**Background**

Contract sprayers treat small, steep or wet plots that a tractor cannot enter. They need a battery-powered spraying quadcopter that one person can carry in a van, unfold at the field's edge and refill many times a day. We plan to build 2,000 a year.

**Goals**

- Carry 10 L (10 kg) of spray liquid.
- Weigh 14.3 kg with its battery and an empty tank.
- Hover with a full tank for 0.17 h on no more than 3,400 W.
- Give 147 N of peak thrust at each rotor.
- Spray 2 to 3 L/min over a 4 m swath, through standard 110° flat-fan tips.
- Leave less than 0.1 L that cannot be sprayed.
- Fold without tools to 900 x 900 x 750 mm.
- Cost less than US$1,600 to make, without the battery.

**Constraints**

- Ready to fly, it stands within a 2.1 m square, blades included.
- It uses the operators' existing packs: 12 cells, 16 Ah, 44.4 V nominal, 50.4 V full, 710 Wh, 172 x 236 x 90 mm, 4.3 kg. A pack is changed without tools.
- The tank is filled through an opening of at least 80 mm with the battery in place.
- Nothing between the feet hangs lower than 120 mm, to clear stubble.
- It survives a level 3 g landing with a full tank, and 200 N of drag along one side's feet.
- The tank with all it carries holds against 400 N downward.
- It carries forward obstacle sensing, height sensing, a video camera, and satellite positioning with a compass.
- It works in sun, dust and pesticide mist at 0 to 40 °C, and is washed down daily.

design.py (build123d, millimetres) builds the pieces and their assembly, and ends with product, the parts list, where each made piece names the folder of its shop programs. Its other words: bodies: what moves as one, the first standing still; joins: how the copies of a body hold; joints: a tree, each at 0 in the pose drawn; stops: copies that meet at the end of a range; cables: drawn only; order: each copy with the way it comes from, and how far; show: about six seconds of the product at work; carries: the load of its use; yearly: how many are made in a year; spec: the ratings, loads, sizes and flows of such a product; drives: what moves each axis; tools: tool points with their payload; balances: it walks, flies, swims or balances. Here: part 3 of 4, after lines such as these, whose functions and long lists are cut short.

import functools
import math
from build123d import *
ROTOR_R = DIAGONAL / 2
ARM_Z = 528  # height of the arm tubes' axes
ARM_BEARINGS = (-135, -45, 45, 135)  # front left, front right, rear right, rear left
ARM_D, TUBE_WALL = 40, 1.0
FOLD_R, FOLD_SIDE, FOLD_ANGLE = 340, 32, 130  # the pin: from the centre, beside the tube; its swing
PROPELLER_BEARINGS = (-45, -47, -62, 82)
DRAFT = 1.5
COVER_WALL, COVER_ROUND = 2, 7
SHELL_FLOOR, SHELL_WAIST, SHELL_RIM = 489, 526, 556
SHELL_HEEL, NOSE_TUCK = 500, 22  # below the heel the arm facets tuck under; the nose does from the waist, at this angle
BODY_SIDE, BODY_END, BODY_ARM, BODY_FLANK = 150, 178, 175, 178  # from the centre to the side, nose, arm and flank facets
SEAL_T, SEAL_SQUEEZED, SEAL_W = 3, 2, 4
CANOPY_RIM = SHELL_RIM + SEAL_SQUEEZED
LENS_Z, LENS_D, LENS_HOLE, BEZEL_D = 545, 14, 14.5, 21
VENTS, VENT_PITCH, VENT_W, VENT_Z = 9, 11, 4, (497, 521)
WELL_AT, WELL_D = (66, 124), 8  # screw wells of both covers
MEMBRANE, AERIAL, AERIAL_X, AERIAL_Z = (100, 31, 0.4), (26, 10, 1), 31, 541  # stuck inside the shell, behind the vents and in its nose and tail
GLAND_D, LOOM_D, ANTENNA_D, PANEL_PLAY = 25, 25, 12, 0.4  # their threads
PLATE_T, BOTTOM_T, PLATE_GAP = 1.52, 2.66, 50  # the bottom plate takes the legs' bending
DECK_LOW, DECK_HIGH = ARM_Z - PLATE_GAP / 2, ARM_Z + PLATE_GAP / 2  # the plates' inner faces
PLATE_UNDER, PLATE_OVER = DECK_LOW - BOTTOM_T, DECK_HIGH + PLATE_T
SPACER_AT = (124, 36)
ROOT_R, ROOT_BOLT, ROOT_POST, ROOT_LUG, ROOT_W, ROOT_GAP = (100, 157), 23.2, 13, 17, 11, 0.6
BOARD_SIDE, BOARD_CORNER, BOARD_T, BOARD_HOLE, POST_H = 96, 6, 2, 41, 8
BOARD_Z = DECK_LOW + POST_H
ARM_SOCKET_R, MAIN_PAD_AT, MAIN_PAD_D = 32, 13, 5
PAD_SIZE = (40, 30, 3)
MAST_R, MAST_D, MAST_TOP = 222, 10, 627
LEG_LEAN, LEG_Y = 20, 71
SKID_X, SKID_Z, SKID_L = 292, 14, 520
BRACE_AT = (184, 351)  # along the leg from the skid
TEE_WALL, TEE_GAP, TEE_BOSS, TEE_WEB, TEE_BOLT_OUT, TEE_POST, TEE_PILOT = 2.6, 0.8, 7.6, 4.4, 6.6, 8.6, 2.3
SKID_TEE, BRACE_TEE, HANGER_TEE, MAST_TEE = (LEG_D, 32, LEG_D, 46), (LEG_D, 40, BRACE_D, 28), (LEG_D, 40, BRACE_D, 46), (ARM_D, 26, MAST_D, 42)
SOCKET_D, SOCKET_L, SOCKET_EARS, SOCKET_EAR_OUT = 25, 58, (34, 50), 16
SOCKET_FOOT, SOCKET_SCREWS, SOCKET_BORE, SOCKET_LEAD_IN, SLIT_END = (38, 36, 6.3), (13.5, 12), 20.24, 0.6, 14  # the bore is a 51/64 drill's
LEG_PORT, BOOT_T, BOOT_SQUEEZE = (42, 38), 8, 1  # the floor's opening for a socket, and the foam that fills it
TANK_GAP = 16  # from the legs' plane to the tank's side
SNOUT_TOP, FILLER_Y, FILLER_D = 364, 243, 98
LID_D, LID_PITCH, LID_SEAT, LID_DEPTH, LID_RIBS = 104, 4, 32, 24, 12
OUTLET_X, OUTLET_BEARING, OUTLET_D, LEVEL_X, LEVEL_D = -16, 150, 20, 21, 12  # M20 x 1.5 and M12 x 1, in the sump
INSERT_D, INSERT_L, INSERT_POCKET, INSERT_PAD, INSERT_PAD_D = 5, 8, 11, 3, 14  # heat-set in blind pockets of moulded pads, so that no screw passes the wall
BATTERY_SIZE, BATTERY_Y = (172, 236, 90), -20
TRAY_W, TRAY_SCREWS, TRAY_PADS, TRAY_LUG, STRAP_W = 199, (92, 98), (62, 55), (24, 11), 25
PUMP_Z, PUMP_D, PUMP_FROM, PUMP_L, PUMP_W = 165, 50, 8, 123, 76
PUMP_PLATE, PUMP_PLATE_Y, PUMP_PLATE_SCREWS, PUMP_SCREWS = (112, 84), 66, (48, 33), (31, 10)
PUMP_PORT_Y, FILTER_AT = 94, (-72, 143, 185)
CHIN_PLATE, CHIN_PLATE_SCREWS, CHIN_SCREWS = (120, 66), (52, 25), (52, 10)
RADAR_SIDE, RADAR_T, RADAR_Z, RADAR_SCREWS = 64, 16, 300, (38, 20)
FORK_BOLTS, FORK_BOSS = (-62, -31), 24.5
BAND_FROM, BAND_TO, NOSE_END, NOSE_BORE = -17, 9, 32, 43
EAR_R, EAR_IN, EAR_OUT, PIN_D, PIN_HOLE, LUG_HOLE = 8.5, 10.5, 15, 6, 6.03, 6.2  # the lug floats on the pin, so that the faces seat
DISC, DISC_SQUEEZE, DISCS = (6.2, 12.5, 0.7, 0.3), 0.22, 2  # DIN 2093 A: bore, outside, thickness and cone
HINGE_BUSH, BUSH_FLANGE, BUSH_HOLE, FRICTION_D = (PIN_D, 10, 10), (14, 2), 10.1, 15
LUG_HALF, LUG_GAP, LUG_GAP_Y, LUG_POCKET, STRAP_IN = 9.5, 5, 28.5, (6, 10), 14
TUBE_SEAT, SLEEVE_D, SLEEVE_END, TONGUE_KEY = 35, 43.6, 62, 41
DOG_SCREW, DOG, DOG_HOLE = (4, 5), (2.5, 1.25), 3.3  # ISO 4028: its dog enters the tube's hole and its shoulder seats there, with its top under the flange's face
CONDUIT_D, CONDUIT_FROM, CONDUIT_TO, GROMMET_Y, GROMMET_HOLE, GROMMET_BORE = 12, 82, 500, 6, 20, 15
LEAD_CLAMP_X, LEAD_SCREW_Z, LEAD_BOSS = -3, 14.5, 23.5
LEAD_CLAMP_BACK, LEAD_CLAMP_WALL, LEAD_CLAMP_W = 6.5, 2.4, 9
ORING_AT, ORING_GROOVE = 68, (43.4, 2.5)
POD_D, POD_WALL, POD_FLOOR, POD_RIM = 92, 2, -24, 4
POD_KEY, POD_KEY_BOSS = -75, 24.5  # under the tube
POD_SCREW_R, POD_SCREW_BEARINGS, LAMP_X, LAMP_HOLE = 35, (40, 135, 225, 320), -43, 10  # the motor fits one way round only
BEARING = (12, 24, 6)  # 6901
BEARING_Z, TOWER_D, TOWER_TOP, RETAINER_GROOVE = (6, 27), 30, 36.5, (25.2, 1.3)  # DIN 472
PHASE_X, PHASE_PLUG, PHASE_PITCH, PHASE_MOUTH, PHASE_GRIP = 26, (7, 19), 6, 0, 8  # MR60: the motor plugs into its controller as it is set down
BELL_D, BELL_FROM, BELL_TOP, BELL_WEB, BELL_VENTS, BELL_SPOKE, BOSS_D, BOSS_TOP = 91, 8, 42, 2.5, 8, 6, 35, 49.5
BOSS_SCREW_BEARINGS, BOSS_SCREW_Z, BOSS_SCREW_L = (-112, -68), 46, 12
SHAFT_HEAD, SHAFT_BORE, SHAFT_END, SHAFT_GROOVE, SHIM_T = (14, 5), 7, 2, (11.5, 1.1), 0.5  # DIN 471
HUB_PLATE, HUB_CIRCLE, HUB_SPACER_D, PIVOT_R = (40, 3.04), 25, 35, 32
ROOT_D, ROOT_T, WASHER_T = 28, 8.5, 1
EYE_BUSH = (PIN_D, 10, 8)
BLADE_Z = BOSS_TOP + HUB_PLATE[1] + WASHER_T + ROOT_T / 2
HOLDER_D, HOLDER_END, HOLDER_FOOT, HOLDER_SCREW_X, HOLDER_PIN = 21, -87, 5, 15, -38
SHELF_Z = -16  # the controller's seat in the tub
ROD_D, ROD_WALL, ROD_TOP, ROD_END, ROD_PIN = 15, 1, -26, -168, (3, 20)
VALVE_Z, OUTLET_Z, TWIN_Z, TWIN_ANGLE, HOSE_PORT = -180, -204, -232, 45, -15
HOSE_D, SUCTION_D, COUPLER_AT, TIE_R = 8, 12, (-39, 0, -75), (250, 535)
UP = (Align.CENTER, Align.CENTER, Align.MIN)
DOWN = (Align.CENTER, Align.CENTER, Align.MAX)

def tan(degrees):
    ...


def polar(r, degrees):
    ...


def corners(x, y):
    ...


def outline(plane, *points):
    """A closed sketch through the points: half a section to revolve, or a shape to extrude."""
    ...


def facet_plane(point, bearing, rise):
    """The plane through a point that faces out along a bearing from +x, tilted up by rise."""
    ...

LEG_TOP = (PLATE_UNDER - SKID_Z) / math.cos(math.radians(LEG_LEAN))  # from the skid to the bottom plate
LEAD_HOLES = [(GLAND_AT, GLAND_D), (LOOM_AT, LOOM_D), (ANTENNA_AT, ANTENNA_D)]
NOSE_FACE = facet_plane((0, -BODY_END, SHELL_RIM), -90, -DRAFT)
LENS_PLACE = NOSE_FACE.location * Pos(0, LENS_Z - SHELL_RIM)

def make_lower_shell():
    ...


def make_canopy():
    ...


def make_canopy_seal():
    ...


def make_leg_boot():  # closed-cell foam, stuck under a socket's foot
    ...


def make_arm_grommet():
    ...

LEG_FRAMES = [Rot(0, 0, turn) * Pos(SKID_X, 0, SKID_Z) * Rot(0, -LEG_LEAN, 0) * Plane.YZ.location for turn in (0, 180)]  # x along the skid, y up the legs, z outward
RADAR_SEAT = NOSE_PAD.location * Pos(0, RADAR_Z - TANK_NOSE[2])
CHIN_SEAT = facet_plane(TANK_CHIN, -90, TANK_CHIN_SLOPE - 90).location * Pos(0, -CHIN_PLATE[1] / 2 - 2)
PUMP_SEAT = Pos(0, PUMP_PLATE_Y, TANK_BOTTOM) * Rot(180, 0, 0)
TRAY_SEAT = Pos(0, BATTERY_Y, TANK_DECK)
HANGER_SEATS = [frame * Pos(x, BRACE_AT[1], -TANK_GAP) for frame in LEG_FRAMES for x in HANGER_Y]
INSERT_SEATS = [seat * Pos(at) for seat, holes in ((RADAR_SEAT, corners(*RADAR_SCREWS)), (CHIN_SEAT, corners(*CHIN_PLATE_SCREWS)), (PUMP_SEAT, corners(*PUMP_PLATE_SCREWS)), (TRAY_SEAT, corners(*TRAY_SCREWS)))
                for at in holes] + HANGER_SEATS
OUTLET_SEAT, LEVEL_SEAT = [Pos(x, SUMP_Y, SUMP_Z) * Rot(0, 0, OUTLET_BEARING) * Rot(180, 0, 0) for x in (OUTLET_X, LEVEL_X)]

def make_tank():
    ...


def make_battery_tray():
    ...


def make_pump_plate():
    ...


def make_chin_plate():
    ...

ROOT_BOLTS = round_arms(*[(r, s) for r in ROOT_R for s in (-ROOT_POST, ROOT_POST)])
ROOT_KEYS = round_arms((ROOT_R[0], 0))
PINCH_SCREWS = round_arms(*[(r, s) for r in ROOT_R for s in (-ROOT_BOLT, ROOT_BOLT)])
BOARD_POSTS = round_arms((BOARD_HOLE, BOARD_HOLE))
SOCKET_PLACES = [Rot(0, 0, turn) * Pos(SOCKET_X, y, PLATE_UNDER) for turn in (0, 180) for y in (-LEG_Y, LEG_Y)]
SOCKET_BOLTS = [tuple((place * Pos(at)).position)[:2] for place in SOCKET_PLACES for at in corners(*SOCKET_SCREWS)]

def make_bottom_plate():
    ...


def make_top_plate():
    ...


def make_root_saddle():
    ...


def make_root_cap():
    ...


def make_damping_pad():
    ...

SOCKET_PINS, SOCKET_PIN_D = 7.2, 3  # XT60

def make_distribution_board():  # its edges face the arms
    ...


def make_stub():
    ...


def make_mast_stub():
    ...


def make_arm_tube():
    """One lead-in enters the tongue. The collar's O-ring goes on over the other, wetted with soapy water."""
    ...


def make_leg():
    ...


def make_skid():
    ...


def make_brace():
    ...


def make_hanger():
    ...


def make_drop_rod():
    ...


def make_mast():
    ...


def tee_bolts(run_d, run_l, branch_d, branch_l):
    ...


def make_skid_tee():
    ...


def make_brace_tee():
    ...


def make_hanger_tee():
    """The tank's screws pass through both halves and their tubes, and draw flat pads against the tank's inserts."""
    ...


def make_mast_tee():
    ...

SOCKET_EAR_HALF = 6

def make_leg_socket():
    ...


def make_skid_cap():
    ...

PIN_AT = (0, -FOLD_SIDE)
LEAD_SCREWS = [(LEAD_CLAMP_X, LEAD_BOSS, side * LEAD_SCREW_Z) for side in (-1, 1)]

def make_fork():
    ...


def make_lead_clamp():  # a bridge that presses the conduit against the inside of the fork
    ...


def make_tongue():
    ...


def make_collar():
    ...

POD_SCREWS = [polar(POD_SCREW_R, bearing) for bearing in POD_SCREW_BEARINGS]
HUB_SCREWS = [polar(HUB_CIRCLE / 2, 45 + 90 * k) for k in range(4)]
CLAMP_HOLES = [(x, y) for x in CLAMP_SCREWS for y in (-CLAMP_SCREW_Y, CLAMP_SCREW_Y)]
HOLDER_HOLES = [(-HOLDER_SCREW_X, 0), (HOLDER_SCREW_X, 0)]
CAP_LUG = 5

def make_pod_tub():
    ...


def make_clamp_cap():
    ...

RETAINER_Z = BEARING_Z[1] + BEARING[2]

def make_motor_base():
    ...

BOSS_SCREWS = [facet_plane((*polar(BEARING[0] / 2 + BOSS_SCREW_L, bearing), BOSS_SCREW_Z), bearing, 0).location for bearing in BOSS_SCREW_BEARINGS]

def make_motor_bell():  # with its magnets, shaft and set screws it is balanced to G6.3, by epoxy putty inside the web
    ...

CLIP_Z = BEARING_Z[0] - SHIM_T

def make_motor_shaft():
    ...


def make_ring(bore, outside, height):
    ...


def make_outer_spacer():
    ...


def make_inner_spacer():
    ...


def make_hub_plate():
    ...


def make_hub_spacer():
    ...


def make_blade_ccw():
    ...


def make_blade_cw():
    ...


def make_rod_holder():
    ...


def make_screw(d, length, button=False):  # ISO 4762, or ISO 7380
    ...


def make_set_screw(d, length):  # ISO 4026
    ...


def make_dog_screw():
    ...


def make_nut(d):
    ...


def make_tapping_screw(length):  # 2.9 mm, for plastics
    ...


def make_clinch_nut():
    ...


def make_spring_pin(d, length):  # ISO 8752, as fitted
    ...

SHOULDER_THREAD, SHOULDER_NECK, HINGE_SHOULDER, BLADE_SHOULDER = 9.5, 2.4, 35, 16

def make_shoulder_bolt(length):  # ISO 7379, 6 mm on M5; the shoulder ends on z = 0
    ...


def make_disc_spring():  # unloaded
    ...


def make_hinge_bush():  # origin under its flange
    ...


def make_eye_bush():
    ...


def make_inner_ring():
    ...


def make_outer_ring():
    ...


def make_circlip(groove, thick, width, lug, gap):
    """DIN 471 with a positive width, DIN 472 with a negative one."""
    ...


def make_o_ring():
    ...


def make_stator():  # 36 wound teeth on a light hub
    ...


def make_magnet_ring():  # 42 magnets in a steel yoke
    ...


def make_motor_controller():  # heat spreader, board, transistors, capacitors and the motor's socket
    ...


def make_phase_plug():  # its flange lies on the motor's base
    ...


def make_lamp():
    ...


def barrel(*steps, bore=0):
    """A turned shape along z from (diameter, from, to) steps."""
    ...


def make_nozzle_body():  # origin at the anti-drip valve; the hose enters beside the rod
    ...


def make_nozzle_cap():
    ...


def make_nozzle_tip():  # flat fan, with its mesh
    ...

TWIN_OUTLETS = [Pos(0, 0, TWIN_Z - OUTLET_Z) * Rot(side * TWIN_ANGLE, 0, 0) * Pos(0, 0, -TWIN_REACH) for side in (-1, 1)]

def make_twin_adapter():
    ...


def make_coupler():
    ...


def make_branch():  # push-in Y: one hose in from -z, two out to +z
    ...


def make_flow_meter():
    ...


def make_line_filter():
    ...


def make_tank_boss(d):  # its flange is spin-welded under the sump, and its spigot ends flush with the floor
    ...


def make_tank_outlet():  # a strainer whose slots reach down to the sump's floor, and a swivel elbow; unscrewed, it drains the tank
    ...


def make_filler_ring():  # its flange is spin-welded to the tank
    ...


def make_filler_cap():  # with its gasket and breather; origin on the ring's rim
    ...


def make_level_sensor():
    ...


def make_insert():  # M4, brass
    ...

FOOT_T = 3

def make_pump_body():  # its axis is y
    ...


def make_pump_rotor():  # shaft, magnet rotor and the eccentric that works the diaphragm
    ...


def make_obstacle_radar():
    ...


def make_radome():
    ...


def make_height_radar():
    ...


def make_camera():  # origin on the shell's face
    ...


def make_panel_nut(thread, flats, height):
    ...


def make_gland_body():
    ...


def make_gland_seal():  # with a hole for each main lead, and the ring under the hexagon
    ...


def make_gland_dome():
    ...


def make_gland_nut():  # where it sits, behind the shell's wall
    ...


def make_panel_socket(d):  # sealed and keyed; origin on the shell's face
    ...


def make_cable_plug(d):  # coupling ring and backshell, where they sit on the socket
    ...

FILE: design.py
def make_lead_grommet():  # the web lies under z = 0
    flange, panel = 2, TUBE_SEAT - NOSE_END
    with BuildPart() as grommet:
        with Locations((0, 0, flange / 2), (0, 0, -panel - flange / 2)):
            Cylinder(GROMMET_HOLE / 2 + 2.5, flange)
        fillet(grommet.edges(), 0.4 * flange)
        Cylinder(GROMMET_HOLE / 2, panel, align=DOWN)
        Hole(GROMMET_BORE / 2)
        fillet(grommet.edges().filter_by(GeomType.CIRCLE).filter_by(lambda edge: abs(edge.radius - GROMMET_BORE / 2) < 0.01), 0.2 * flange)
    return grommet.part


def make_patch(size):  # a self-adhesive sheet
    with BuildPart() as patch:
        with BuildSketch():
            RectangleRounded(*size[:2], 2)
        extrude(amount=size[2])
    return patch.part


def make_module(size, sockets):  # a cased board with keyed sockets in both ends
    with BuildPart() as module:
        with BuildSketch():
            RectangleRounded(*size[:2], 4)
        extrude(amount=size[2])
        chamfer(module.edges().group_by(Axis.Z)[-1], 1.5)
        with Locations((0, 0, size[2] / 2)):
            with GridLocations(9, size[1], sockets, 2):
                Box(7, 2, 5, mode=Mode.SUBTRACT)
    return module.part


MODULES = {"Flight controller": ((60, 72, 16), 0, 6), "Bus hub": ((30, 46, 12), -53, 2), "Power module": ((36, 50, 14), -94, 3), "Radio": ((46, 50, 13), 70, 3)}  # size, x, sockets


def make_antenna():
    with BuildPart() as antenna:
        add(barrel((70, 0, 15)))
        fillet(antenna.edges(), 5)
        add(barrel((16, -12, 0)))
        Cylinder(MAST_D / 2 + 0.05, 12, align=DOWN, mode=Mode.SUBTRACT)
    return antenna.part


def keyed(width, height):
    """The outline of an XT60 plug: plus lies at its square side, +y, and minus at its chamfered side."""
    w, h = width / 2, height / 2
    return outline(Plane.YZ, (w, -h), (w, h), (2.4 - w, h), (-w, h - 2.4), (-w, 2.4 - h), (2.4 - w, -h))


PLUG_Z, PLUG_MOUTH, PLUG_END = 4.2, 19, 28


def make_arm_socket():
    with BuildPart() as socket:
        extrude(Pos(3, 0, PLUG_Z) * keyed(16, 2 * PLUG_Z), amount=PLUG_MOUTH - 3, dir=(1, 0, 0))
        extrude(Pos(PLUG_MOUTH - 8, 0, PLUG_Z) * keyed(14, 2 * PLUG_Z - 2), amount=8, dir=(1, 0, 0), mode=Mode.SUBTRACT)
        with GridLocations(0, SOCKET_PINS, 1, 2):
            with Locations((0, 0, -BOARD_T - 1)):
                Cylinder(SOCKET_PIN_D / 2 - 0.1, BOARD_T + 1 + PLUG_Z, align=UP)
            with Locations((0.75, 0, PLUG_Z)):
                Box(4.5, 3, 3)
    return socket.part


def make_arm_plug():
    with BuildPart() as plug:
        extrude(Pos(PLUG_MOUTH - 8, 0, PLUG_Z) * keyed(14.02, 2 * PLUG_Z - 1.98), amount=8, dir=(1, 0, 0))
        extrude(Pos(PLUG_MOUTH, 0, PLUG_Z) * keyed(16, 2 * PLUG_Z), amount=PLUG_END - PLUG_MOUTH, dir=(1, 0, 0))
    return plug.part


MAIN_PLUG_L, LEAD_PITCH = 24, 8


def make_main_plug(start, end, size):  # the halves and the band of the anti-spark plug
    with BuildPart() as plug:
        with BuildSketch(Plane.XY.offset(start)):
            RectangleRounded(*size, 5)
        extrude(amount=end - start)
    return plug.part


END_CAP = 24


def make_battery_case():
    with BuildPart() as case:
        Box(BATTERY_SIZE[0], BATTERY_SIZE[1] - 2 * END_CAP, BATTERY_SIZE[2], align=UP)
        fillet(case.edges().filter_by(Axis.Y), 4)
    return case.part


def make_battery_end():  # its face looks to -y
    w, _, h = BATTERY_SIZE
    with BuildPart() as end:
        Box(w, END_CAP, h, align=(Align.CENTER, Align.MIN, Align.MIN))
        chamfer(end.edges().filter_by(Axis.Z).group_by(Axis.Y)[0], 7)
        with BuildSketch(Plane.XZ):  # gauge panel and screw wells
            with Locations((0, h / 2)):
                RectangleRounded(76, h - 12, 4)
                with GridLocations(0, h - 4, 1, 2):  # the panel's notches
                    RegularPolygon(14, 6, mode=Mode.SUBTRACT)
                with Locations(*corners(w / 2 - 18, h / 2 - 9)):
                    Circle(3)
                    Circle(2.3, mode=Mode.SUBTRACT)
                with GridLocations(w - 52, 0, 2, 1):  # seams beside the corner posts
                    Rectangle(1.2, h - 4)
            with Locations((-21, h - 21)):
                Circle(7, mode=Mode.SUBTRACT)
            with Locations((15, h - 21)):
                with GridLocations(11, 0, 4, 1):
                    Circle(2, mode=Mode.SUBTRACT)
        extrude(amount=-1.5, mode=Mode.SUBTRACT)
    return end.part


def make_battery_handle():
    w, _, h = BATTERY_SIZE
    with BuildPart() as handle:
        half = [(w / 2, END_CAP - 4), (w / 2 + 2, END_CAP - 4), (w / 2 + 2, 4), (w / 2 - 9, -9), (30, -15)]
        inner = [(30, -13), (w / 2 - 10, -7), (w / 2, 5)]
        extrude(outline(Plane.XY.offset(h / 2 - 11), *half, *[(-x, y) for x, y in half[::-1]], *[(-x, y) for x, y in inner[::-1]], *inner), amount=22, dir=(0, 0, 1))
    return handle.part


LEAD_BOOT = (16, 20, 24)


def make_lead_boot():  # where the battery's leads leave it, over the end of its handle
    with BuildPart() as boot:
        Box(*LEAD_BOOT, align=(Align.MIN, Align.CENTER, Align.CENTER))
        fillet(boot.edges().filter_by(Axis.X), 4)
    return boot.part


STRAP_T = 1.5


def make_strap():  # round the battery and under the tray
    w, h = BATTERY_SIZE[0], BATTERY_SIZE[2] + PLATE_T + PAD_SIZE[2]
    with BuildPart() as strap:
        with BuildSketch(Plane.XZ):
            with Locations((0, h / 2)):
                RectangleRounded(w + 2 * STRAP_T, h + 2 * STRAP_T, 2 + STRAP_T)
                RectangleRounded(w, h, 2, mode=Mode.SUBTRACT)
        extrude(amount=STRAP_W / 2, both=True)
    return strap.part


HOSE_DROP = -(ARM_D + HOSE_D) / 2 - 0.3


def make_hose_tie():  # round the arm and the hose under it
    with BuildPart() as tie:
        for grow, mode in ((1.2, Mode.ADD), (0, Mode.SUBTRACT)):
            big, small = ARM_D / 2 + grow, HOSE_D / 2 + 0.3 + grow
            lean = math.degrees(math.asin((big - small) / -HOSE_DROP))
            (y0, z0), (y1, z1) = polar(big, -lean), polar(small, -lean)
            with BuildSketch(Plane.YZ):
                Circle(big)
                with Locations((0, HOSE_DROP)):
                    Circle(small)
                Polygon((-y0, z0), (-y1, z1 + HOSE_DROP), (y1, z1 + HOSE_DROP), (y0, z0), align=None)
            extrude(amount=2.4, both=True, mode=mode)
        with Locations((0, 0, HOSE_DROP - HOSE_D / 2 - 3)):
            Box(7, 6, 4.5)
    return tie.part


CLIP_AT, CLIP_EYE = 26, (SOCKET_D / 2 + 7, 0, -3)  # down the socket; the hose's eye


def make_hose_clip():  # a strap round a leg socket, with an eye across it
    with BuildPart() as clip:
        Cylinder(SOCKET_D / 2 + 1.2, 4.8)
        with Locations(CLIP_EYE):
            Cylinder(6.8, 10, rotation=(90, 0, 0))
            Cylinder(HOSE_D / 2 + 0.3, 10, rotation=(90, 0, 0), mode=Mode.SUBTRACT)
        Cylinder(SOCKET_D / 2, 20, mode=Mode.SUBTRACT)
    return clip.part


# ---------------------------------------------------------------- Where the copies go

FLIP, ALONG_X, TO_LEFT, TO_RIGHT = Rot(180, 0, 0), Rot(0, 90, 0), Rot(-90, 0, 0), Rot(90, 0, 0)  # the last two turn z to +y and to -y
ARMS = [Rot(0, 0, bearing) * Pos(0, 0, ARM_Z) for bearing in ARM_BEARINGS]
FOLDS = [arm * Pos(FOLD_R, 0) for arm in ARMS]
PODS = [arm * Pos(ROTOR_R, 0) for arm in ARMS]
ROTORS = [pod * Rot(0, 0, blades - bearing) for pod, blades, bearing in zip(PODS, PROPELLER_BEARINGS, ARM_BEARINGS)]
PIVOTS = [rotor * Rot(0, 0, turn) * Pos(PIVOT_R, 0, BLADE_Z) for rotor in ROTORS for turn in (0, 180)]
HANDS = (1, -1, 1, -1)  # diagonal rotors turn the same way
HUB_STACK = ROOT_T + 2 * WASHER_T + 2 * HUB_PLATE[1]
SOCKETS = [place * Rot(0, -LEG_LEAN, 0) for place in SOCKET_PLACES]
SKID_TEES = [frame * Pos(x, 0) for frame in LEG_FRAMES for x in (-LEG_Y, LEG_Y)]
BRACE_TEES, HANGER_TEES = [[frame * Pos(side * LEG_Y, up) * Rot(0, 0, side * 90) for frame in LEG_FRAMES for side in (-1, 1)] for up in BRACE_AT]
MAST_FOOT = ARMS[3] * Pos(MAST_R, 0) * TO_RIGHT

TEE_SCREWS = [tee * Rot(0, turn, 0) * Pos(*tee_bolts(*size)[1], TEE_WEB)
              for tees, size in ((SKID_TEES, SKID_TEE), (BRACE_TEES, BRACE_TEE), (HANGER_TEES, HANGER_TEE), ([MAST_FOOT], MAST_TEE)) for tee in tees for turn in (0, 180)]
EAR_BOLTS = [socket * Pos(-SOCKET_EAR_OUT, 0, -z) * (TO_LEFT if k % 2 else TO_RIGHT) for k, socket in enumerate(SOCKETS) for z in SOCKET_EARS]
CARRIERS = [seat * Pos(0, 0, INSERT_PAD) for seat in (RADAR_SEAT, CHIN_SEAT, PUMP_SEAT, TRAY_SEAT)]
RADAR, CHIN, BELLY, TRAY = CARRIERS
UNIT_SCREWS = [plate * Pos(at) for plate, holes in ((CHIN, CHIN_SCREWS), (BELLY, PUMP_SCREWS)) for at in corners(*holes)]
BATTERY = TRAY * Pos(0, 0, PLATE_T + PAD_SIZE[2])
BATTERY_ENDS = [BATTERY * Rot(0, 0, turn) * Pos(0, -BATTERY_SIZE[1] / 2) for turn in (0, 180)]
TWINS = [pod * Pos(0, 0, OUTLET_Z) for pod in PODS[:2]]
NOZZLES = [twin * outlet for twin in TWINS for outlet in TWIN_OUTLETS] + [pod * Pos(0, 0, OUTLET_Z) for pod in PODS[2:]]
BOARD = Rot(0, 0, 45) * Pos(0, 0, BOARD_Z)
PLUGS = [arm * Pos(ARM_SOCKET_R, 0, BOARD_Z + BOARD_T - ARM_Z) for arm in ARMS]
MODULE_Z = PLATE_OVER + PAD_SIZE[2]
MAIN_PLUG = facet_plane((160, -102, 436), 45, 20).location * Rot(0, 0, 90)
METER = Pos(66, PUMP_PORT_Y, PUMP_Z) * ALONG_X
SPLITTER = METER * Pos(0, 0, 48) * Rot(0, 0, 90)
FILTER = Pos(FILTER_AT) * ALONG_X
RISERS = [Pos(184, 0, 218) * Rot(0, 0, 90), Pos(-160, 20, 255) * Rot(0, -35, 0) * Rot(0, 0, 90)]
STUB_TIES = [arm * Pos(TIE_R[0], 0) for arm in ARMS]
TIES = [arm * Pos(TIE_R[1], 0) * Rot(roll, 0, 0) for arm, roll in zip(ARMS, (-65, 65, 0, 0))]  # on the front arms the hose lies behind the tube
COUPLERS = [pod * Pos(COUPLER_AT) * Rot(0, 135, 0) for pod in PODS]
FILLER = Pos(0, FILLER_Y, SNOUT_TOP + LID_SEAT)
HOSE_CLIPS = [socket * Pos(0, 0, -CLIP_AT) for socket in SOCKETS]
GLAND_PLACE, LOOM_PLACE, ANTENNA_PLACE = [Pos(*at, SHELL_FLOOR) * FLIP for at, _ in LEAD_HOLES]
NOSE_WALL = NOSE_FACE.location * Pos(0, 0, -COVER_WALL)
AERIALS = [Rot(0, 0, turn) * NOSE_WALL * Pos(AERIAL_X, AERIAL_Z - SHELL_RIM) * FLIP * Rot(0, 0, turn / 2) for turn in (0, 180)]  # one level, one upright
VENT_WALL = facet_plane((0, (SHELL_RIM - SHELL_WAIST) * tan(DRAFT) - BODY_END, SHELL_WAIST), -90, -NOSE_TUCK).offset(-COVER_WALL).location
LEAD_BOOT_PLACE = BATTERY_ENDS[0] * Pos(BATTERY_SIZE[0] / 2 + 2, END_CAP / 2, BATTERY_SIZE[2] / 2)
DOG_TOP = ARM_D / 2 - (DOG_HOLE - DOG[0]) / 2 - DOG[1] + DOG_SCREW[1]
BUSH_TOP = LUG_HALF + HINGE_BUSH[2]
HINGE_HEAD = BUSH_TOP + DISCS * DISC[2] + DISC[3] - DISC_SQUEEZE  # the shoulder ends inside the lower ear, so the nut sets the springs


def each(places, *shifts):
    return [place * shift for place in places for shift in shifts]


def flat(points, z, turn=Location()):
    return [Pos(x, y, z) * turn for x, y in points]


HERE = Location()
AT = {
    # centre
    "Bottom plate": [Pos(0, 0, PLATE_UNDER)], "Top plate": [Pos(0, 0, DECK_HIGH)],
    "Saddle screw": flat(ROOT_BOLTS, PLATE_UNDER, FLIP) + flat(ROOT_BOLTS, PLATE_OVER),
    "Root screw": flat(PINCH_SCREWS, ARM_Z + ROOT_GAP / 2 + ROOT_LUG),
    "Root saddle": each(ARMS, *[Pos(r, 0) for r in ROOT_R]), "Root cap": each(ARMS, *[Pos(r, 0) * FLIP for r in ROOT_R]),
    "Stub key screw": flat(ROOT_KEYS, DECK_HIGH),
    "Spacer": flat(corners(*SPACER_AT) + corners(*WELL_AT), DECK_LOW),
    "Frame screw": flat(corners(*SPACER_AT), PLATE_UNDER, FLIP) + flat(corners(*SPACER_AT), PLATE_OVER) + flat(SOCKET_BOLTS, DECK_LOW),
    "Cover screw": flat(corners(*WELL_AT), PLATE_UNDER - COVER_WALL, FLIP) + flat(corners(*WELL_AT), PLATE_OVER + COVER_WALL),
    "Lower shell": [HERE], "Canopy": [HERE], "Canopy seal": [Pos(0, 0, CANOPY_RIM - SEAL_T)],
    "Arm grommet": [facet_plane((*polar(BODY_ARM - (SHELL_RIM - ARM_Z) * tan(DRAFT), bearing), ARM_Z), bearing, -DRAFT).location for bearing in ARM_BEARINGS],
    **{name: [GLAND_PLACE] for name in ("Gland body", "Gland seal", "Gland dome", "Gland nut")},
    "Loom socket": [LOOM_PLACE], "Loom nut": [LOOM_PLACE * Pos(0, 0, -COVER_WALL) * FLIP], "Loom plug": [LOOM_PLACE],
    "Antenna socket": [ANTENNA_PLACE], "Antenna nut": [ANTENNA_PLACE * Pos(0, 0, -COVER_WALL) * FLIP], "Antenna plug": [ANTENNA_PLACE],
    "Radio aerial": AERIALS, "Vent membrane": [VENT_WALL * Pos(0, (sum(VENT_Z) / 2 - SHELL_WAIST - COVER_WALL * polar(1, NOSE_TUCK)[1]) / polar(1, NOSE_TUCK)[0]) * FLIP],
    "Camera": [LENS_PLACE], "Camera nut": [LENS_PLACE * Pos(0, 0, -COVER_WALL) * FLIP],
    "Distribution board": [BOARD], "Board post": flat(BOARD_POSTS, DECK_LOW),
    "Post screw": flat(BOARD_POSTS, PLATE_UNDER, FLIP), "Board screw": flat(BOARD_POSTS, BOARD_Z + BOARD_T),
    "Arm socket": PLUGS, "Arm plug": PLUGS,
    "Damping pad": flat([(0, -PAD_SIZE[1] / 2 - 0.5), (0, PAD_SIZE[1] / 2 + 0.5)], PLATE_OVER) + flat([(x, 0) for _, x, _ in MODULES.values() if x], PLATE_OVER, Rot(0, 0, 90))
    + each([TRAY], *flat(corners(*TRAY_PADS), PLATE_T)),
    **{name: [Pos(x, 0, MODULE_Z)] for name, (_, x, _) in MODULES.items()},
    "Mast tee": each([MAST_FOOT], HERE, Rot(0, 180, 0)), "Mast": [MAST_FOOT * Rot(0, 0, 90)], "Antenna": [ARMS[3] * Pos(MAST_R, 0, MAST_TOP - ARM_Z)],
    # landing gear
    "Leg socket": SOCKETS, "Leg": [socket * Pos(0, 0, -LEG_TOP) * Plane.ZX.location for socket in SOCKETS],
    "Skid": LEG_FRAMES, "Skid cap": each(LEG_FRAMES, *[Rot(0, turn, 0) * Pos(0, 0, -SKID_L / 2) for turn in (90, -90)]),
    "Brace": each(LEG_FRAMES, Pos(0, BRACE_AT[0])), "Hanger": each(LEG_FRAMES, Pos(0, BRACE_AT[1])),
    "Skid tee": each(SKID_TEES, HERE, Rot(0, 180, 0)), "Brace tee": each(BRACE_TEES, HERE, Rot(0, 180, 0)), "Hanger tee": each(HANGER_TEES, HERE, Rot(0, 180, 0)),
    "Tee screw": TEE_SCREWS, "Leg boot": each(SOCKET_PLACES, Pos(0, 0, -SOCKET_FOOT[2] - BOOT_T)), "Hose clip": HOSE_CLIPS,
    "Socket screw": each(EAR_BOLTS, Pos(0, 0, SOCKET_EAR_HALF)), "Socket nut": each(EAR_BOLTS, FLIP * Pos(0, 0, SOCKET_EAR_HALF)),
    # tank
    "Tank": [HERE], "Insert": each(INSERT_SEATS, Pos(0, 0, INSERT_PAD)), "Filler cap": [FILLER], "Filler ring": [Pos(0, FILLER_Y, SNOUT_TOP)],
    "Outlet boss": [OUTLET_SEAT], "Tank outlet": [OUTLET_SEAT], "Probe boss": [LEVEL_SEAT], "Level sensor": [LEVEL_SEAT],
    "Hanger screw": each(HANGER_SEATS, Pos(0, 0, 2 * TANK_GAP - INSERT_PAD)),
    "Tank screw": [seat * Pos(0, 0, INSERT_PAD + (FOOT_T if k < 4 else PLATE_T)) for k, seat in enumerate(INSERT_SEATS[:16])],
    "Obstacle radar": [RADAR], "Radome": [RADAR * Pos(0, 0, RADAR_T)],
    "Chin plate": [CHIN], "Height radar": [CHIN * Pos(0, 0, PLATE_T)],
    "Pump plate": [BELLY], "Pump body": [Pos(0, 0, PUMP_Z)], "Pump rotor": [Pos(0, 0, PUMP_Z)],
    "Plate nut": each(UNIT_SCREWS, FLIP), "Unit screw": each(UNIT_SCREWS, Pos(0, 0, PLATE_T + FOOT_T)),
    "Battery tray": [TRAY], "Battery case": [BATTERY], "Battery end": BATTERY_ENDS, "Battery handle": BATTERY_ENDS[:1], "Battery lead boot": [LEAD_BOOT_PLACE], "Strap": [TRAY],
    "Battery plug": [MAIN_PLUG], "Plug band": [MAIN_PLUG], "Main socket": [MAIN_PLUG],
    "Line filter": [FILTER], "Flow meter": [METER], "Branch": [SPLITTER] + RISERS,
    # arms
    "Stub": ARMS[:3], "Mast stub": ARMS[3:], "Fork": FOLDS, "Tongue": FOLDS, "Collar": FOLDS, "Arm tube": ARMS,
    "Fork screw": each(FOLDS, *[Pos(x, 0) * side * Pos(0, 0, FORK_BOSS) for x in FORK_BOLTS for side in (TO_LEFT, TO_RIGHT)]),
    "Hinge bolt": each(FOLDS, Pos(*PIN_AT, HINGE_HEAD - HINGE_SHOULDER)), "Hinge nut": each(FOLDS, Pos(*PIN_AT, -EAR_OUT - WASHER_T) * FLIP), "Hinge nut washer": each(FOLDS, Pos(*PIN_AT, -EAR_OUT) * FLIP),
    "Hinge washer": each(FOLDS, Pos(*PIN_AT, -EAR_IN)), "Hinge bush": each(FOLDS, Pos(*PIN_AT, BUSH_TOP - BUSH_FLANGE[1])),
    "Disc spring": each(FOLDS, *[Pos(*PIN_AT, BUSH_TOP + k * DISC[2]) for k in range(DISCS)]),
    "Collar O-ring": each(FOLDS, Pos(ORING_AT, 0) * ALONG_X),
    "Tongue key screw": each(FOLDS, *[Pos(TONGUE_KEY, 0) * side * Pos(0, 0, DOG_TOP) for side in (TO_LEFT, TO_RIGHT)]),
    "Lead clamp": each(FOLDS, Pos(LEAD_CLAMP_X, LEAD_CLAMP_BACK) * TO_LEFT), "Lead clamp screw": each(FOLDS, *[Pos(at) * TO_LEFT for at in LEAD_SCREWS]),
    "Lead grommet": each(FOLDS, Pos(NOSE_END, GROMMET_Y) * Rot(0, -90, 0)),
    "Hose tie": TIES, "Stub tie": STUB_TIES, "Coupler": COUPLERS,
    # pods
    "Pod tub": PODS, "Clamp cap": PODS, "Clamp screw": each(PODS, *flat(CLAMP_HOLES, CAP_LUG)),
    "Pod key screw": each(PODS, Pos(POD_KEY, 0, -POD_KEY_BOSS) * FLIP),
    "Motor controller": each(PODS, Pos(0, 0, SHELF_Z)),
    "Green lamp": each(PODS[:2], Pos(LAMP_X, 0, POD_FLOOR)), "Red lamp": each(PODS[2:], Pos(LAMP_X, 0, POD_FLOOR)),
    "Motor base": PODS, "Phase plug": each(PODS, Pos(PHASE_X, 0)), "Motor screw": each(PODS, *flat(POD_SCREWS, POD_RIM - 2 * POD_WALL, FLIP)), "Stator": PODS,
    "Bearing outer ring": each(PODS, *[Pos(0, 0, z) for z in BEARING_Z]), "Bearing inner ring": each(PODS, *[Pos(0, 0, z) for z in BEARING_Z]),
    "Outer spacer": each(PODS, Pos(0, 0, BEARING_Z[0] + BEARING[2])), "Inner spacer": each(PODS, Pos(0, 0, BEARING_Z[0] + BEARING[2])), "Bore circlip": each(PODS, Pos(0, 0, RETAINER_Z)),
    "Motor bell": ROTORS, "Magnet ring": ROTORS, "Motor shaft": ROTORS, "Bell set screw": each(ROTORS, *BOSS_SCREWS), "Shim": each(ROTORS, Pos(0, 0, CLIP_Z)), "Shaft circlip": each(ROTORS, Pos(0, 0, CLIP_Z - 1)),
    "Hub plate": each(ROTORS, Pos(0, 0, BOSS_TOP), Pos(0, 0, BOSS_TOP + HUB_STACK - HUB_PLATE[1])), "Hub spacer": each(ROTORS, Pos(0, 0, BOSS_TOP + HUB_PLATE[1])),
    "Hub screw": each(ROTORS, *flat(HUB_SCREWS, BOSS_TOP + HUB_STACK)),
    "Blade CCW": [pivot for k, pivot in enumerate(PIVOTS) if HANDS[k // 2] > 0], "Blade CW": [pivot for k, pivot in enumerate(PIVOTS) if HANDS[k // 2] < 0],
    "Blade bush": each(PIVOTS, Pos(0, 0, -EYE_BUSH[2] / 2)), "Blade washer": each(PIVOTS, Pos(0, 0, -ROOT_T / 2 - WASHER_T), Pos(0, 0, ROOT_T / 2)),
    "Blade bolt": each(PIVOTS, Pos(0, 0, HUB_STACK / 2 - BLADE_SHOULDER)),  # its shoulder ends inside the lower plate, so the nut sets the blade's friction
    "Blade nut washer": each(PIVOTS, FLIP * Pos(0, 0, HUB_STACK / 2)), "Blade nut": each(PIVOTS, FLIP * Pos(0, 0, HUB_STACK / 2 + WASHER_T)),
    "Rod holder": PODS, "Holder screw": each(PODS, *flat(HOLDER_HOLES, POD_FLOOR - HOLDER_FOOT, FLIP)), "Drop rod": each(PODS, ALONG_X),
    "Rod pin": each(PODS, Pos(0, 0, HOLDER_PIN) * TO_LEFT),
    "Nozzle body": each(PODS, Pos(0, 0, VALVE_Z)), "Twin adapter": TWINS, "Nozzle cap": NOZZLES, "Nozzle tip": NOZZLES,
}


if __name__ == "__main__":
    bottom_plate_part = make_bottom_plate()
    top_plate_part = make_top_plate()
    saddle_screw_part = make_screw(4, 8)
    root_screw_part = make_screw(4, 25)
    root_saddle_part = make_root_saddle()
    root_cap_part = make_root_cap()
    stub_key_screw_part = make_screw(4, 6, button=True)
    spacer_part = make_ring(4, 8, PLATE_GAP)
    frame_screw_part = make_screw(4, 8)
    cover_screw_part = make_screw(4, 12)
    lower_shell_part = make_lower_shell()
    canopy_part = make_canopy()
    canopy_seal_part = make_canopy_seal()
    arm_grommet_part = make_arm_grommet()
    gland_body_part = make_gland_body()
    gland_seal_part = make_gland_seal()
    gland_dome_part = make_gland_dome()
    gland_nut_part = make_gland_nut()
    loom_socket_part = make_panel_socket(LOOM_D)
    loom_nut_part = make_panel_nut(LOOM_D, 30, 4)
    loom_plug_part = make_cable_plug(LOOM_D)
    antenna_socket_part = make_panel_socket(ANTENNA_D)
    antenna_nut_part = make_panel_nut(ANTENNA_D, 15, 3)
    antenna_plug_part = make_cable_plug(ANTENNA_D)
    radio_aerial_part = make_patch(AERIAL)
    vent_membrane_part = make_patch(MEMBRANE)
    camera_part = make_camera()
    camera_nut_part = make_panel_nut(LENS_D, 17, 3)
    distribution_board_part = make_distribution_board()
    board_post_part = make_ring(3, 6, POST_H)
    post_screw_part = make_screw(3, 6)
    board_screw_part = make_screw(3, 6)
    arm_socket_part = make_arm_socket()
    arm_plug_part = make_arm_plug()
    damping_pad_part = make_damping_pad()
    flight_controller_part = make_module(*MODULES["Flight controller"][::2])
    bus_hub_part = make_module(*MODULES["Bus hub"][::2])
    power_module_part = make_module(*MODULES["Power module"][::2])
    radio_part = make_module(*MODULES["Radio"][::2])
    mast_tee_part = make_mast_tee()
    mast_part = make_mast()
    antenna_part = make_antenna()
    leg_socket_part = make_leg_socket()
    leg_boot_part = make_leg_boot()
    hose_clip_part = make_hose_clip()
    leg_part = make_leg()
    skid_part = make_skid()
    skid_cap_part = make_skid_cap()
    brace_part = make_brace()
    hanger_part = make_hanger()
    skid_tee_part = make_skid_tee()
    brace_tee_part = make_brace_tee()
    hanger_tee_part = make_hanger_tee()
    tee_screw_part = make_tapping_screw(13)
    socket_screw_part = make_screw(3, 18)
    socket_nut_part = make_nut(3)
    tank_part = make_tank()
    insert_part = make_insert()
    filler_cap_part = make_filler_cap()
    filler_ring_part = make_filler_ring()
    outlet_boss_part = make_tank_boss(OUTLET_D)
    probe_boss_part = make_tank_boss(LEVEL_D)
    tank_outlet_part = make_tank_outlet()
    level_sensor_part = make_level_sensor()
    hanger_screw_part = make_screw(4, 35, button=True)
    tank_screw_part = make_screw(4, 10, button=True)
    obstacle_radar_part = make_obstacle_radar()
    radome_part = make_radome()
    chin_plate_part = make_chin_plate()
    height_radar_part = make_height_radar()
    pump_plate_part = make_pump_plate()
    pump_body_part = make_pump_body()
    pump_rotor_part = make_pump_rotor()
    plate_nut_part = make_clinch_nut()
    unit_screw_part = make_screw(3, 6)
    battery_tray_part = make_battery_tray()
    battery_case_part = make_battery_case()
    battery_end_part = make_battery_end()
    battery_handle_part = make_battery_handle()
    battery_lead_boot_part = make_lead_boot()
    strap_part = make_strap()
    battery_plug_part = make_main_plug(-MAIN_PLUG_L, -2, (30, 15))
    plug_band_part = make_main_plug(-2, 2, (34, 18))
    main_socket_part = make_main_plug(2, MAIN_PLUG_L, (30, 15))
    line_filter_part = make_line_filter()
    flow_meter_part = make_flow_meter()
    branch_part = make_branch()
    stub_part = make_stub()
    mast_stub_part = make_mast_stub()
    fork_part = make_fork()
    tongue_part = make_tongue()
    collar_part = make_collar()
    arm_tube_part = make_arm_tube()
    fork_screw_part = make_screw(4, 6, button=True)
    hinge_bolt_part = make_shoulder_bolt(HINGE_SHOULDER)
    hinge_nut_part = make_nut(5)
    hinge_nut_washer_part = make_ring(5.3, 10, WASHER_T)
    hinge_washer_part = make_ring(6.2, FRICTION_D, WASHER_T)
    hinge_bush_part = make_hinge_bush()
    disc_spring_part = make_disc_spring()
    collar_o_ring_part = make_o_ring()
    tongue_key_screw_part = make_dog_screw()
    lead_clamp_part = make_lead_clamp()
    lead_clamp_screw_part = make_tapping_screw(16)
    lead_grommet_part = make_lead_grommet()
    hose_tie_part = make_hose_tie()
    stub_tie_part = make_hose_tie()
    coupler_part = make_coupler()
    pod_tub_part = make_pod_tub()
    clamp_cap_part = make_clamp_cap()
    clamp_screw_part = make_screw(3, 12)
    pod_key_screw_part = make_screw(4, 6, button=True)
    motor_controller_part = make_motor_controller()
    green_lamp_part = make_lamp()
    red_lamp_part = make_lamp()
    motor_base_part = make_motor_base()
    phase_plug_part = make_phase_plug()
    motor_screw_part = make_screw(3, 10)
    stator_part = make_stator()
    bearing_outer_ring_part = make_outer_ring()
    bearing_inner_ring_part = make_inner_ring()
    outer_spacer_part = make_outer_spacer()
    inner_spacer_part = make_inner_spacer()
    bore_circlip_part = make_circlip(RETAINER_GROOVE[0], 1.2, -2.2, -4.4, 5.2)
    motor_bell_part = make_motor_bell()
    magnet_ring_part = make_magnet_ring()
    motor_shaft_part = make_motor_shaft()
    bell_set_screw_part = make_set_screw(3, BOSS_SCREW_L)
    shim_part = make_ring(BEARING[0], 18, SHIM_T)
    shaft_circlip_part = make_circlip(SHAFT_GROOVE[0], 1, 1.6, 3.3, 3.3)
    hub_plate_part = make_hub_plate()
    hub_spacer_part = make_hub_spacer()
    hub_screw_part = make_screw(4, 25)
    blade_ccw_part = make_blade_ccw()
    blade_cw_part = make_blade_cw()
    blade_bush_part = make_eye_bush()
    blade_washer_part = make_ring(6.2, 26, WASHER_T)
    blade_bolt_part = make_shoulder_bolt(BLADE_SHOULDER)
    blade_nut_washer_part = make_ring(5.3, 10, WASHER_T)
    blade_nut_part = make_nut(5)
    rod_holder_part = make_rod_holder()
    holder_screw_part = make_screw(3, 12)
    drop_rod_part = make_drop_rod()
    rod_pin_part = make_spring_pin(*ROD_PIN)
    nozzle_body_part = make_nozzle_body()
    twin_adapter_part = make_twin_adapter()
    nozzle_cap_part = make_nozzle_cap()
    nozzle_tip_part = make_nozzle_tip()
    assembly = Compound(children=[
        *[place * bottom_plate_part for place in AT["Bottom plate"]],  # Bottom plate
        *[place * top_plate_part for place in AT["Top plate"]],  # Top plate
        *[place * saddle_screw_part for place in AT["Saddle screw"]],  # Saddle screw
        *[place * root_screw_part for place in AT["Root screw"]],  # Root screw
        *[place * root_saddle_part for place in AT["Root saddle"]],  # Root saddle
        *[place * root_cap_part for place in AT["Root cap"]],  # Root cap
        *[place * stub_key_screw_part for place in AT["Stub key screw"]],  # Stub key screw
        *[place * spacer_part for place in AT["Spacer"]],  # Spacer
        *[place * frame_screw_part for place in AT["Frame screw"]],  # Frame screw
        *[place * cover_screw_part for place in AT["Cover screw"]],  # Cover screw
        *[place * lower_shell_part for place in AT["Lower shell"]],  # Lower shell
        *[place * canopy_part for place in AT["Canopy"]],  # Canopy
        *[place * canopy_seal_part for place in AT["Canopy seal"]],  # Canopy seal
        *[place * arm_grommet_part for place in AT["Arm grommet"]],  # Arm grommet
        *[place * gland_body_part for place in AT["Gland body"]],  # Gland body
        *[place * gland_seal_part for place in AT["Gland seal"]],  # Gland seal
        *[place * gland_dome_part for place in AT["Gland dome"]],  # Gland dome
        *[place * gland_nut_part for place in AT["Gland nut"]],  # Gland nut
        *[place * loom_socket_part for place in AT["Loom socket"]],  # Loom socket
        *[place * loom_nut_part for place in AT["Loom nut"]],  # Loom nut
        *[place * loom_plug_part for place in AT["Loom plug"]],  # Loom plug
        *[place * antenna_socket_part for place in AT["Antenna socket"]],  # Antenna socket
        *[place * antenna_nut_part for place in AT["Antenna nut"]],  # Antenna nut
        *[place * antenna_plug_part for place in AT["Antenna plug"]],  # Antenna plug
        *[place * radio_aerial_part for place in AT["Radio aerial"]],  # Radio aerial
        *[place * vent_membrane_part for place in AT["Vent membrane"]],  # Vent membrane
        *[place * camera_part for place in AT["Camera"]],  # Camera
        *[place * camera_nut_part for place in AT["Camera nut"]],  # Camera nut
        *[place * distribution_board_part for place in AT["Distribution board"]],  # Distribution board
        *[place * board_post_part for place in AT["Board post"]],  # Board post
        *[place * post_screw_part for place in AT["Post screw"]],  # Post screw
        *[place * board_screw_part for place in AT["Board screw"]],  # Board screw
        *[place * arm_socket_part for place in AT["Arm socket"]],  # Arm socket
        *[place * arm_plug_part for place in AT["Arm plug"]],  # Arm plug
        *[place * damping_pad_part for place in AT["Damping pad"]],  # Damping pad
        *[place * flight_controller_part for place in AT["Flight controller"]],  # Flight controller
        *[place * bus_hub_part for place in AT["Bus hub"]],  # Bus hub
        *[place * power_module_part for place in AT["Power module"]],  # Power module
        *[place * radio_part for place in AT["Radio"]],  # Radio
        *[place * mast_tee_part for place in AT["Mast tee"]],  # Mast tee
        *[place * mast_part for place in AT["Mast"]],  # Mast
        *[place * antenna_part for place in AT["Antenna"]],  # Antenna
        *[place * leg_socket_part for place in AT["Leg socket"]],  # Leg socket
        *[place * leg_boot_part for place in AT["Leg boot"]],  # Leg boot
        *[place * hose_clip_part for place in AT["Hose clip"]],  # Hose clip
        *[place * leg_part for place in AT["Leg"]],  # Leg
        *[place * skid_part for place in AT["Skid"]],  # Skid
        *[place * skid_cap_part for place in AT["Skid cap"]],  # Skid cap
        *[place * brace_part for place in AT["Brace"]],  # Brace
        *[place * hanger_part for place in AT["Hanger"]],  # Hanger
        *[place * skid_tee_part for place in AT["Skid tee"]],  # Skid tee
        *[place * brace_tee_part for place in AT["Brace tee"]],  # Brace tee
        *[place * hanger_tee_part for place in AT["Hanger tee"]],  # Hanger tee
        *[place * tee_screw_part for place in AT["Tee screw"]],  # Tee screw
        *[place * socket_screw_part for place in AT["Socket screw"]],  # Socket screw
        *[place * socket_nut_part for place in AT["Socket nut"]],  # Socket nut
        *[place * tank_part for place in AT["Tank"]],  # Tank
        *[place * insert_part for place in AT["Insert"]],  # Insert
        *[place * filler_cap_part for place in AT["Filler cap"]],  # Filler cap
        *[place * filler_ring_part for place in AT["Filler ring"]],  # Filler ring
        *[place * outlet_boss_part for place in AT["Outlet boss"]],  # Outlet boss
        *[place * probe_boss_part for place in AT["Probe boss"]],  # Probe boss
        *[place * tank_outlet_part for place in AT["Tank outlet"]],  # Tank outlet

        *[place * level_sensor_part for place in AT["Level sensor"]],  # Level sensor
        *[place * hanger_screw_part for place in AT["Hanger screw"]],  # Hanger screw
        *[place * tank_screw_part for place in AT["Tank screw"]],  # Tank screw
        *[place * obstacle_radar_part for place in AT["Obstacle radar"]],  # Obstacle radar
        *[place * radome_part for place in AT["Radome"]],  # Radome
        *[place * chin_plate_part for place in AT["Chin plate"]],  # Chin plate
        *[place * height_radar_part for place in AT["Height radar"]],  # Height radar
        *[place * pump_plate_part for place in AT["Pump plate"]],  # Pump plate
        *[place * pump_body_part for place in AT["Pump body"]],  # Pump body
        *[place * pump_rotor_part for place in AT["Pump rotor"]],  # Pump rotor
        *[place * plate_nut_part for place in AT["Plate nut"]],  # Plate nut
        *[place * unit_screw_part for place in AT["Unit screw"]],  # Unit screw
        *[place * battery_tray_part for place in AT["Battery tray"]],  # Battery tray
        *[place * battery_case_part for place in AT["Battery case"]],  # Battery case
        *[place * battery_end_part for place in AT["Battery end"]],  # Battery end
        *[place * battery_handle_part for place in AT["Battery handle"]],  # Battery handle
        *[place * battery_lead_boot_part for place in AT["Battery lead boot"]],  # Battery lead boot
        *[place * strap_part for place in AT["Strap"]],  # Strap
        *[place * battery_plug_part for place in AT["Battery plug"]],  # Battery plug
        *[place * plug_band_part for place in AT["Plug band"]],  # Plug band
        *[place * main_socket_part for place in AT["Main socket"]],  # Main socket
        *[place * line_filter_part for place in AT["Line filter"]],  # Line filter
        *[place * flow_meter_part for place in AT["Flow meter"]],  # Flow meter
        *[place * branch_part for place in AT["Branch"]],  # Branch
        *[place * stub_part for place in AT["Stub"]],  # Stub
        *[place * mast_stub_part for place in AT["Mast stub"]],  # Mast stub
        *[place * fork_part for place in AT["Fork"]],  # Fork
        *[place * tongue_part for place in AT["Tongue"]],  # Tongue
        *[place * collar_part for place in AT["Collar"]],  # Collar
        *[place * arm_tube_part for place in AT["Arm tube"]],  # Arm tube
        *[place * fork_screw_part for place in AT["Fork screw"]],  # Fork screw
        *[place * hinge_bolt_part for place in AT["Hinge bolt"]],  # Hinge bolt
        *[place * hinge_nut_part for place in AT["Hinge nut"]],  # Hinge nut
        *[place * hinge_nut_washer_part for place in AT["Hinge nut washer"]],  # Hinge nut washer
        *[place * hinge_washer_part for place in AT["Hinge washer"]],  # Hinge washer
        *[place * hinge_bush_part for place in AT["Hinge bush"]],  # Hinge bush
        *[place * disc_spring_part for place in AT["Disc spring"]],  # Disc spring
        *[place * collar_o_ring_part for place in AT["Collar O-ring"]],  # Collar O-ring
        *[place * tongue_key_screw_part for place in AT["Tongue key screw"]],  # Tongue key screw
        *[place * lead_clamp_part for place in AT["Lead clamp"]],  # Lead clamp
        *[place * lead_clamp_screw_part for place in AT["Lead clamp screw"]],  # Lead clamp screw
        *[place * lead_grommet_part for place in AT["Lead grommet"]],  # Lead grommet
        *[place * hose_tie_part for place in AT["Hose tie"]],  # Hose tie
        *[place * stub_tie_part for place in AT["Stub tie"]],  # Stub tie
        *[place * coupler_part for place in AT["Coupler"]],  # Coupler
        *[place * pod_tub_part for place in AT["Pod tub"]],  # Pod tub
        *[place * clamp_cap_part for place in AT["Clamp cap"]],  # Clamp cap
        *[place * clamp_screw_part for place in AT["Clamp screw"]],  # Clamp screw
        *[place * pod_key_screw_part for place in AT["Pod key screw"]],  # Pod key screw
        *[place * motor_controller_part for place in AT["Motor controller"]],  # Motor controller
        *[place * green_lamp_part for place in AT["Green lamp"]],  # Green lamp
        *[place * red_lamp_part for place in AT["Red lamp"]],  # Red lamp
        *[place * motor_base_part for place in AT["Motor base"]],  # Motor base
        *[place * phase_plug_part for place in AT["Phase plug"]],  # Phase plug
        *[place * motor_screw_part for place in AT["Motor screw"]],  # Motor screw
        *[place * stator_part for place in AT["Stator"]],  # Stator
        *[place * bearing_outer_ring_part for place in AT["Bearing outer ring"]],  # Bearing outer ring
        *[place * bearing_inner_ring_part for place in AT["Bearing inner ring"]],  # Bearing inner ring
        *[place * outer_spacer_part for place in AT["Outer spacer"]],  # Outer spacer
        *[place * inner_spacer_part for place in AT["Inner spacer"]],  # Inner spacer
        *[place * bore_circlip_part for place in AT["Bore circlip"]],  # Bore circlip
        *[place * motor_bell_part for place in AT["Motor bell"]],  # Motor bell
        *[place * magnet_ring_part for place in AT["Magnet ring"]],  # Magnet ring
        *[place * motor_shaft_part for place in AT["Motor shaft"]],  # Motor shaft
        *[place * bell_set_screw_part for place in AT["Bell set screw"]],  # Bell set screw
        *[place * shim_part for place in AT["Shim"]],  # Shim
        *[place * shaft_circlip_part for place in AT["Shaft circlip"]],  # Shaft circlip
        *[place * hub_plate_part for place in AT["Hub plate"]],  # Hub plate
        *[place * hub_spacer_part for place in AT["Hub spacer"]],  # Hub spacer
        *[place * hub_screw_part for place in AT["Hub screw"]],  # Hub screw
        *[place * blade_ccw_part for place in AT["Blade CCW"]],  # Blade CCW
        *[place * blade_cw_part for place in AT["Blade CW"]],  # Blade CW
        *[place * blade_bush_part for place in AT["Blade bush"]],  # Blade bush
        *[place * blade_washer_part for place in AT["Blade washer"]],  # Blade washer
        *[place * blade_bolt_part for place in AT["Blade bolt"]],  # Blade bolt
        *[place * blade_nut_washer_part for place in AT["Blade nut washer"]],  # Blade nut washer
        *[place * blade_nut_part for place in AT["Blade nut"]],  # Blade nut
        *[place * rod_holder_part for place in AT["Rod holder"]],  # Rod holder
        *[place * holder_screw_part for place in AT["Holder screw"]],  # Holder screw
        *[place * drop_rod_part for place in AT["Drop rod"]],  # Drop rod
        *[place * rod_pin_part for place in AT["Rod pin"]],  # Rod pin
        *[place * nozzle_body_part for place in AT["Nozzle body"]],  # Nozzle body
        *[place * twin_adapter_part for place in AT["Twin adapter"]],  # Twin adapter
        *[place * nozzle_cap_part for place in AT["Nozzle cap"]],  # Nozzle cap
        *[place * nozzle_tip_part for place in AT["Nozzle tip"]],  # Nozzle tip
    ])


# ---------------------------------------------------------------- The product

def xyz(place, *point):
    return [round(v, 3) for v in (place * Pos(*point) if point else place).position]


def way(place, *direction):
    """A direction of that place, its z if none is given."""
    return [round(v, 4) for v in ((place * Pos(*(direction or (0, 0, 1)))).position - place.position).normalized()]


def copies(name, part=0, parts=1):
    """The copies of a piece, or one of several equal shares of them."""
    count = len(AT[name]) // parts
    return [f"{name}-{k + 1}" for k in range(part * count, (part + 1) * count)]


def of_arm(k, *names):
    return [copy for name in names for copy in copies(name, k, 4)]


def place_of(copy):
    name, number = copy.rsplit("-", 1)
    return AT[name][int(number) - 1]


def thread(male, d, pitch, start, end):
    return {"male": male, "d": d, "pitch": pitch, "from": start, "to": end}


def made(name, material, finish, **more):
    return {name: {"folder": name.lower().replace(" ", "_"), "material": material, "finish": finish, **more}}


def bought(name, sold_as, material, finish, grams, **more):
    return {name: {"bought": sold_as, "material": material, "finish": finish, "grams": grams, **more}}


ALU, SHEET, CASTING, NYLON, EPDM = "aluminium 6061-T6", "aluminium 5052-H32", "aluminium A380", "PA6-GF30", "rubber EPDM"
ANODISED, PAINTED, BLACK, RUBBER = "black anodised", "black paint", "black plastic", "black rubber"
MOTOR = "frameless outrunner motor 8120, 110 KV, 50 V 80 A"
PUMP = "diaphragm pump with brushless motor 44-61 V 60 W, 5 L/min, 0.35 MPa, IP67"
PACK = "lithium battery 12S 16 Ah 44.4 V with protection board and thermistor"
NOZZLE = "spray nozzle set with anti-drip valve, bayonet caps and 110-015 fan tips"
PLUG = "anti-spark plug pair, two 8 mm poles, 150 A, 300 A for 10 s"
GLAND = "cable gland M25 x 1.5 with a seal for two cables of 6.5 mm, nylon, IP68"
LOOM = "circular panel socket and cable plug, nylon, 19 pins, 250 V 5 A, IP68"
ANTENNA_LINK = "circular panel socket and cable plug, nylon, 4 pins, 60 V 3 A, IP68"
LID = "vented tank lid 4 inch with EPDM gasket and threaded weld-on ring"
RADAR_UNIT = "obstacle radar 24 GHz, 12 V 2 W, CAN"
# Screws into metal go in with medium thread locker; nuts have nylon inserts.
STANDARD = {"ISO4762 M3x6": ["Post screw", "Board screw", "Unit screw"], "ISO4762 M3x10": ["Motor screw"], "ISO4762 M3x12": ["Clamp screw", "Holder screw"],
            "TAPPING 2.9x13": ["Tee screw"], "TAPPING 2.9x16": ["Lead clamp screw"], "ISO4762 M3x18": ["Socket screw"], "ISO4026 M3x12": ["Bell set screw"],
            "ISO4762 M4x8": ["Frame screw", "Saddle screw"], "ISO4762 M4x25": ["Hub screw", "Root screw"], "ISO7380 M4x35": ["Hanger screw"],
            "ISO7380 M4x6": ["Fork screw", "Stub key screw", "Pod key screw"], "ISO7380 M4x10": ["Tank screw"], "ISO10511 M3": ["Socket nut"], "ISO7040 M5": ["Hinge nut", "Blade nut"],
            "ISO7089 M5": ["Hinge nut washer", "Blade nut washer"], "CLINCH M3": ["Plate nut"], "INSERT M4x8": ["Insert"], "BEARING 6901": ["Bearing inner ring", "Bearing outer ring"]}
FINISHES = {"Insert": "brass", "Tee screw": "blackened stainless steel", "Socket screw": "blackened stainless steel", "Socket nut": "blackened stainless steel"}
pieces = {name: {"bought": size, "finish": FINISHES.get(name, "stainless steel")} for size, names in STANDARD.items() for name in names}
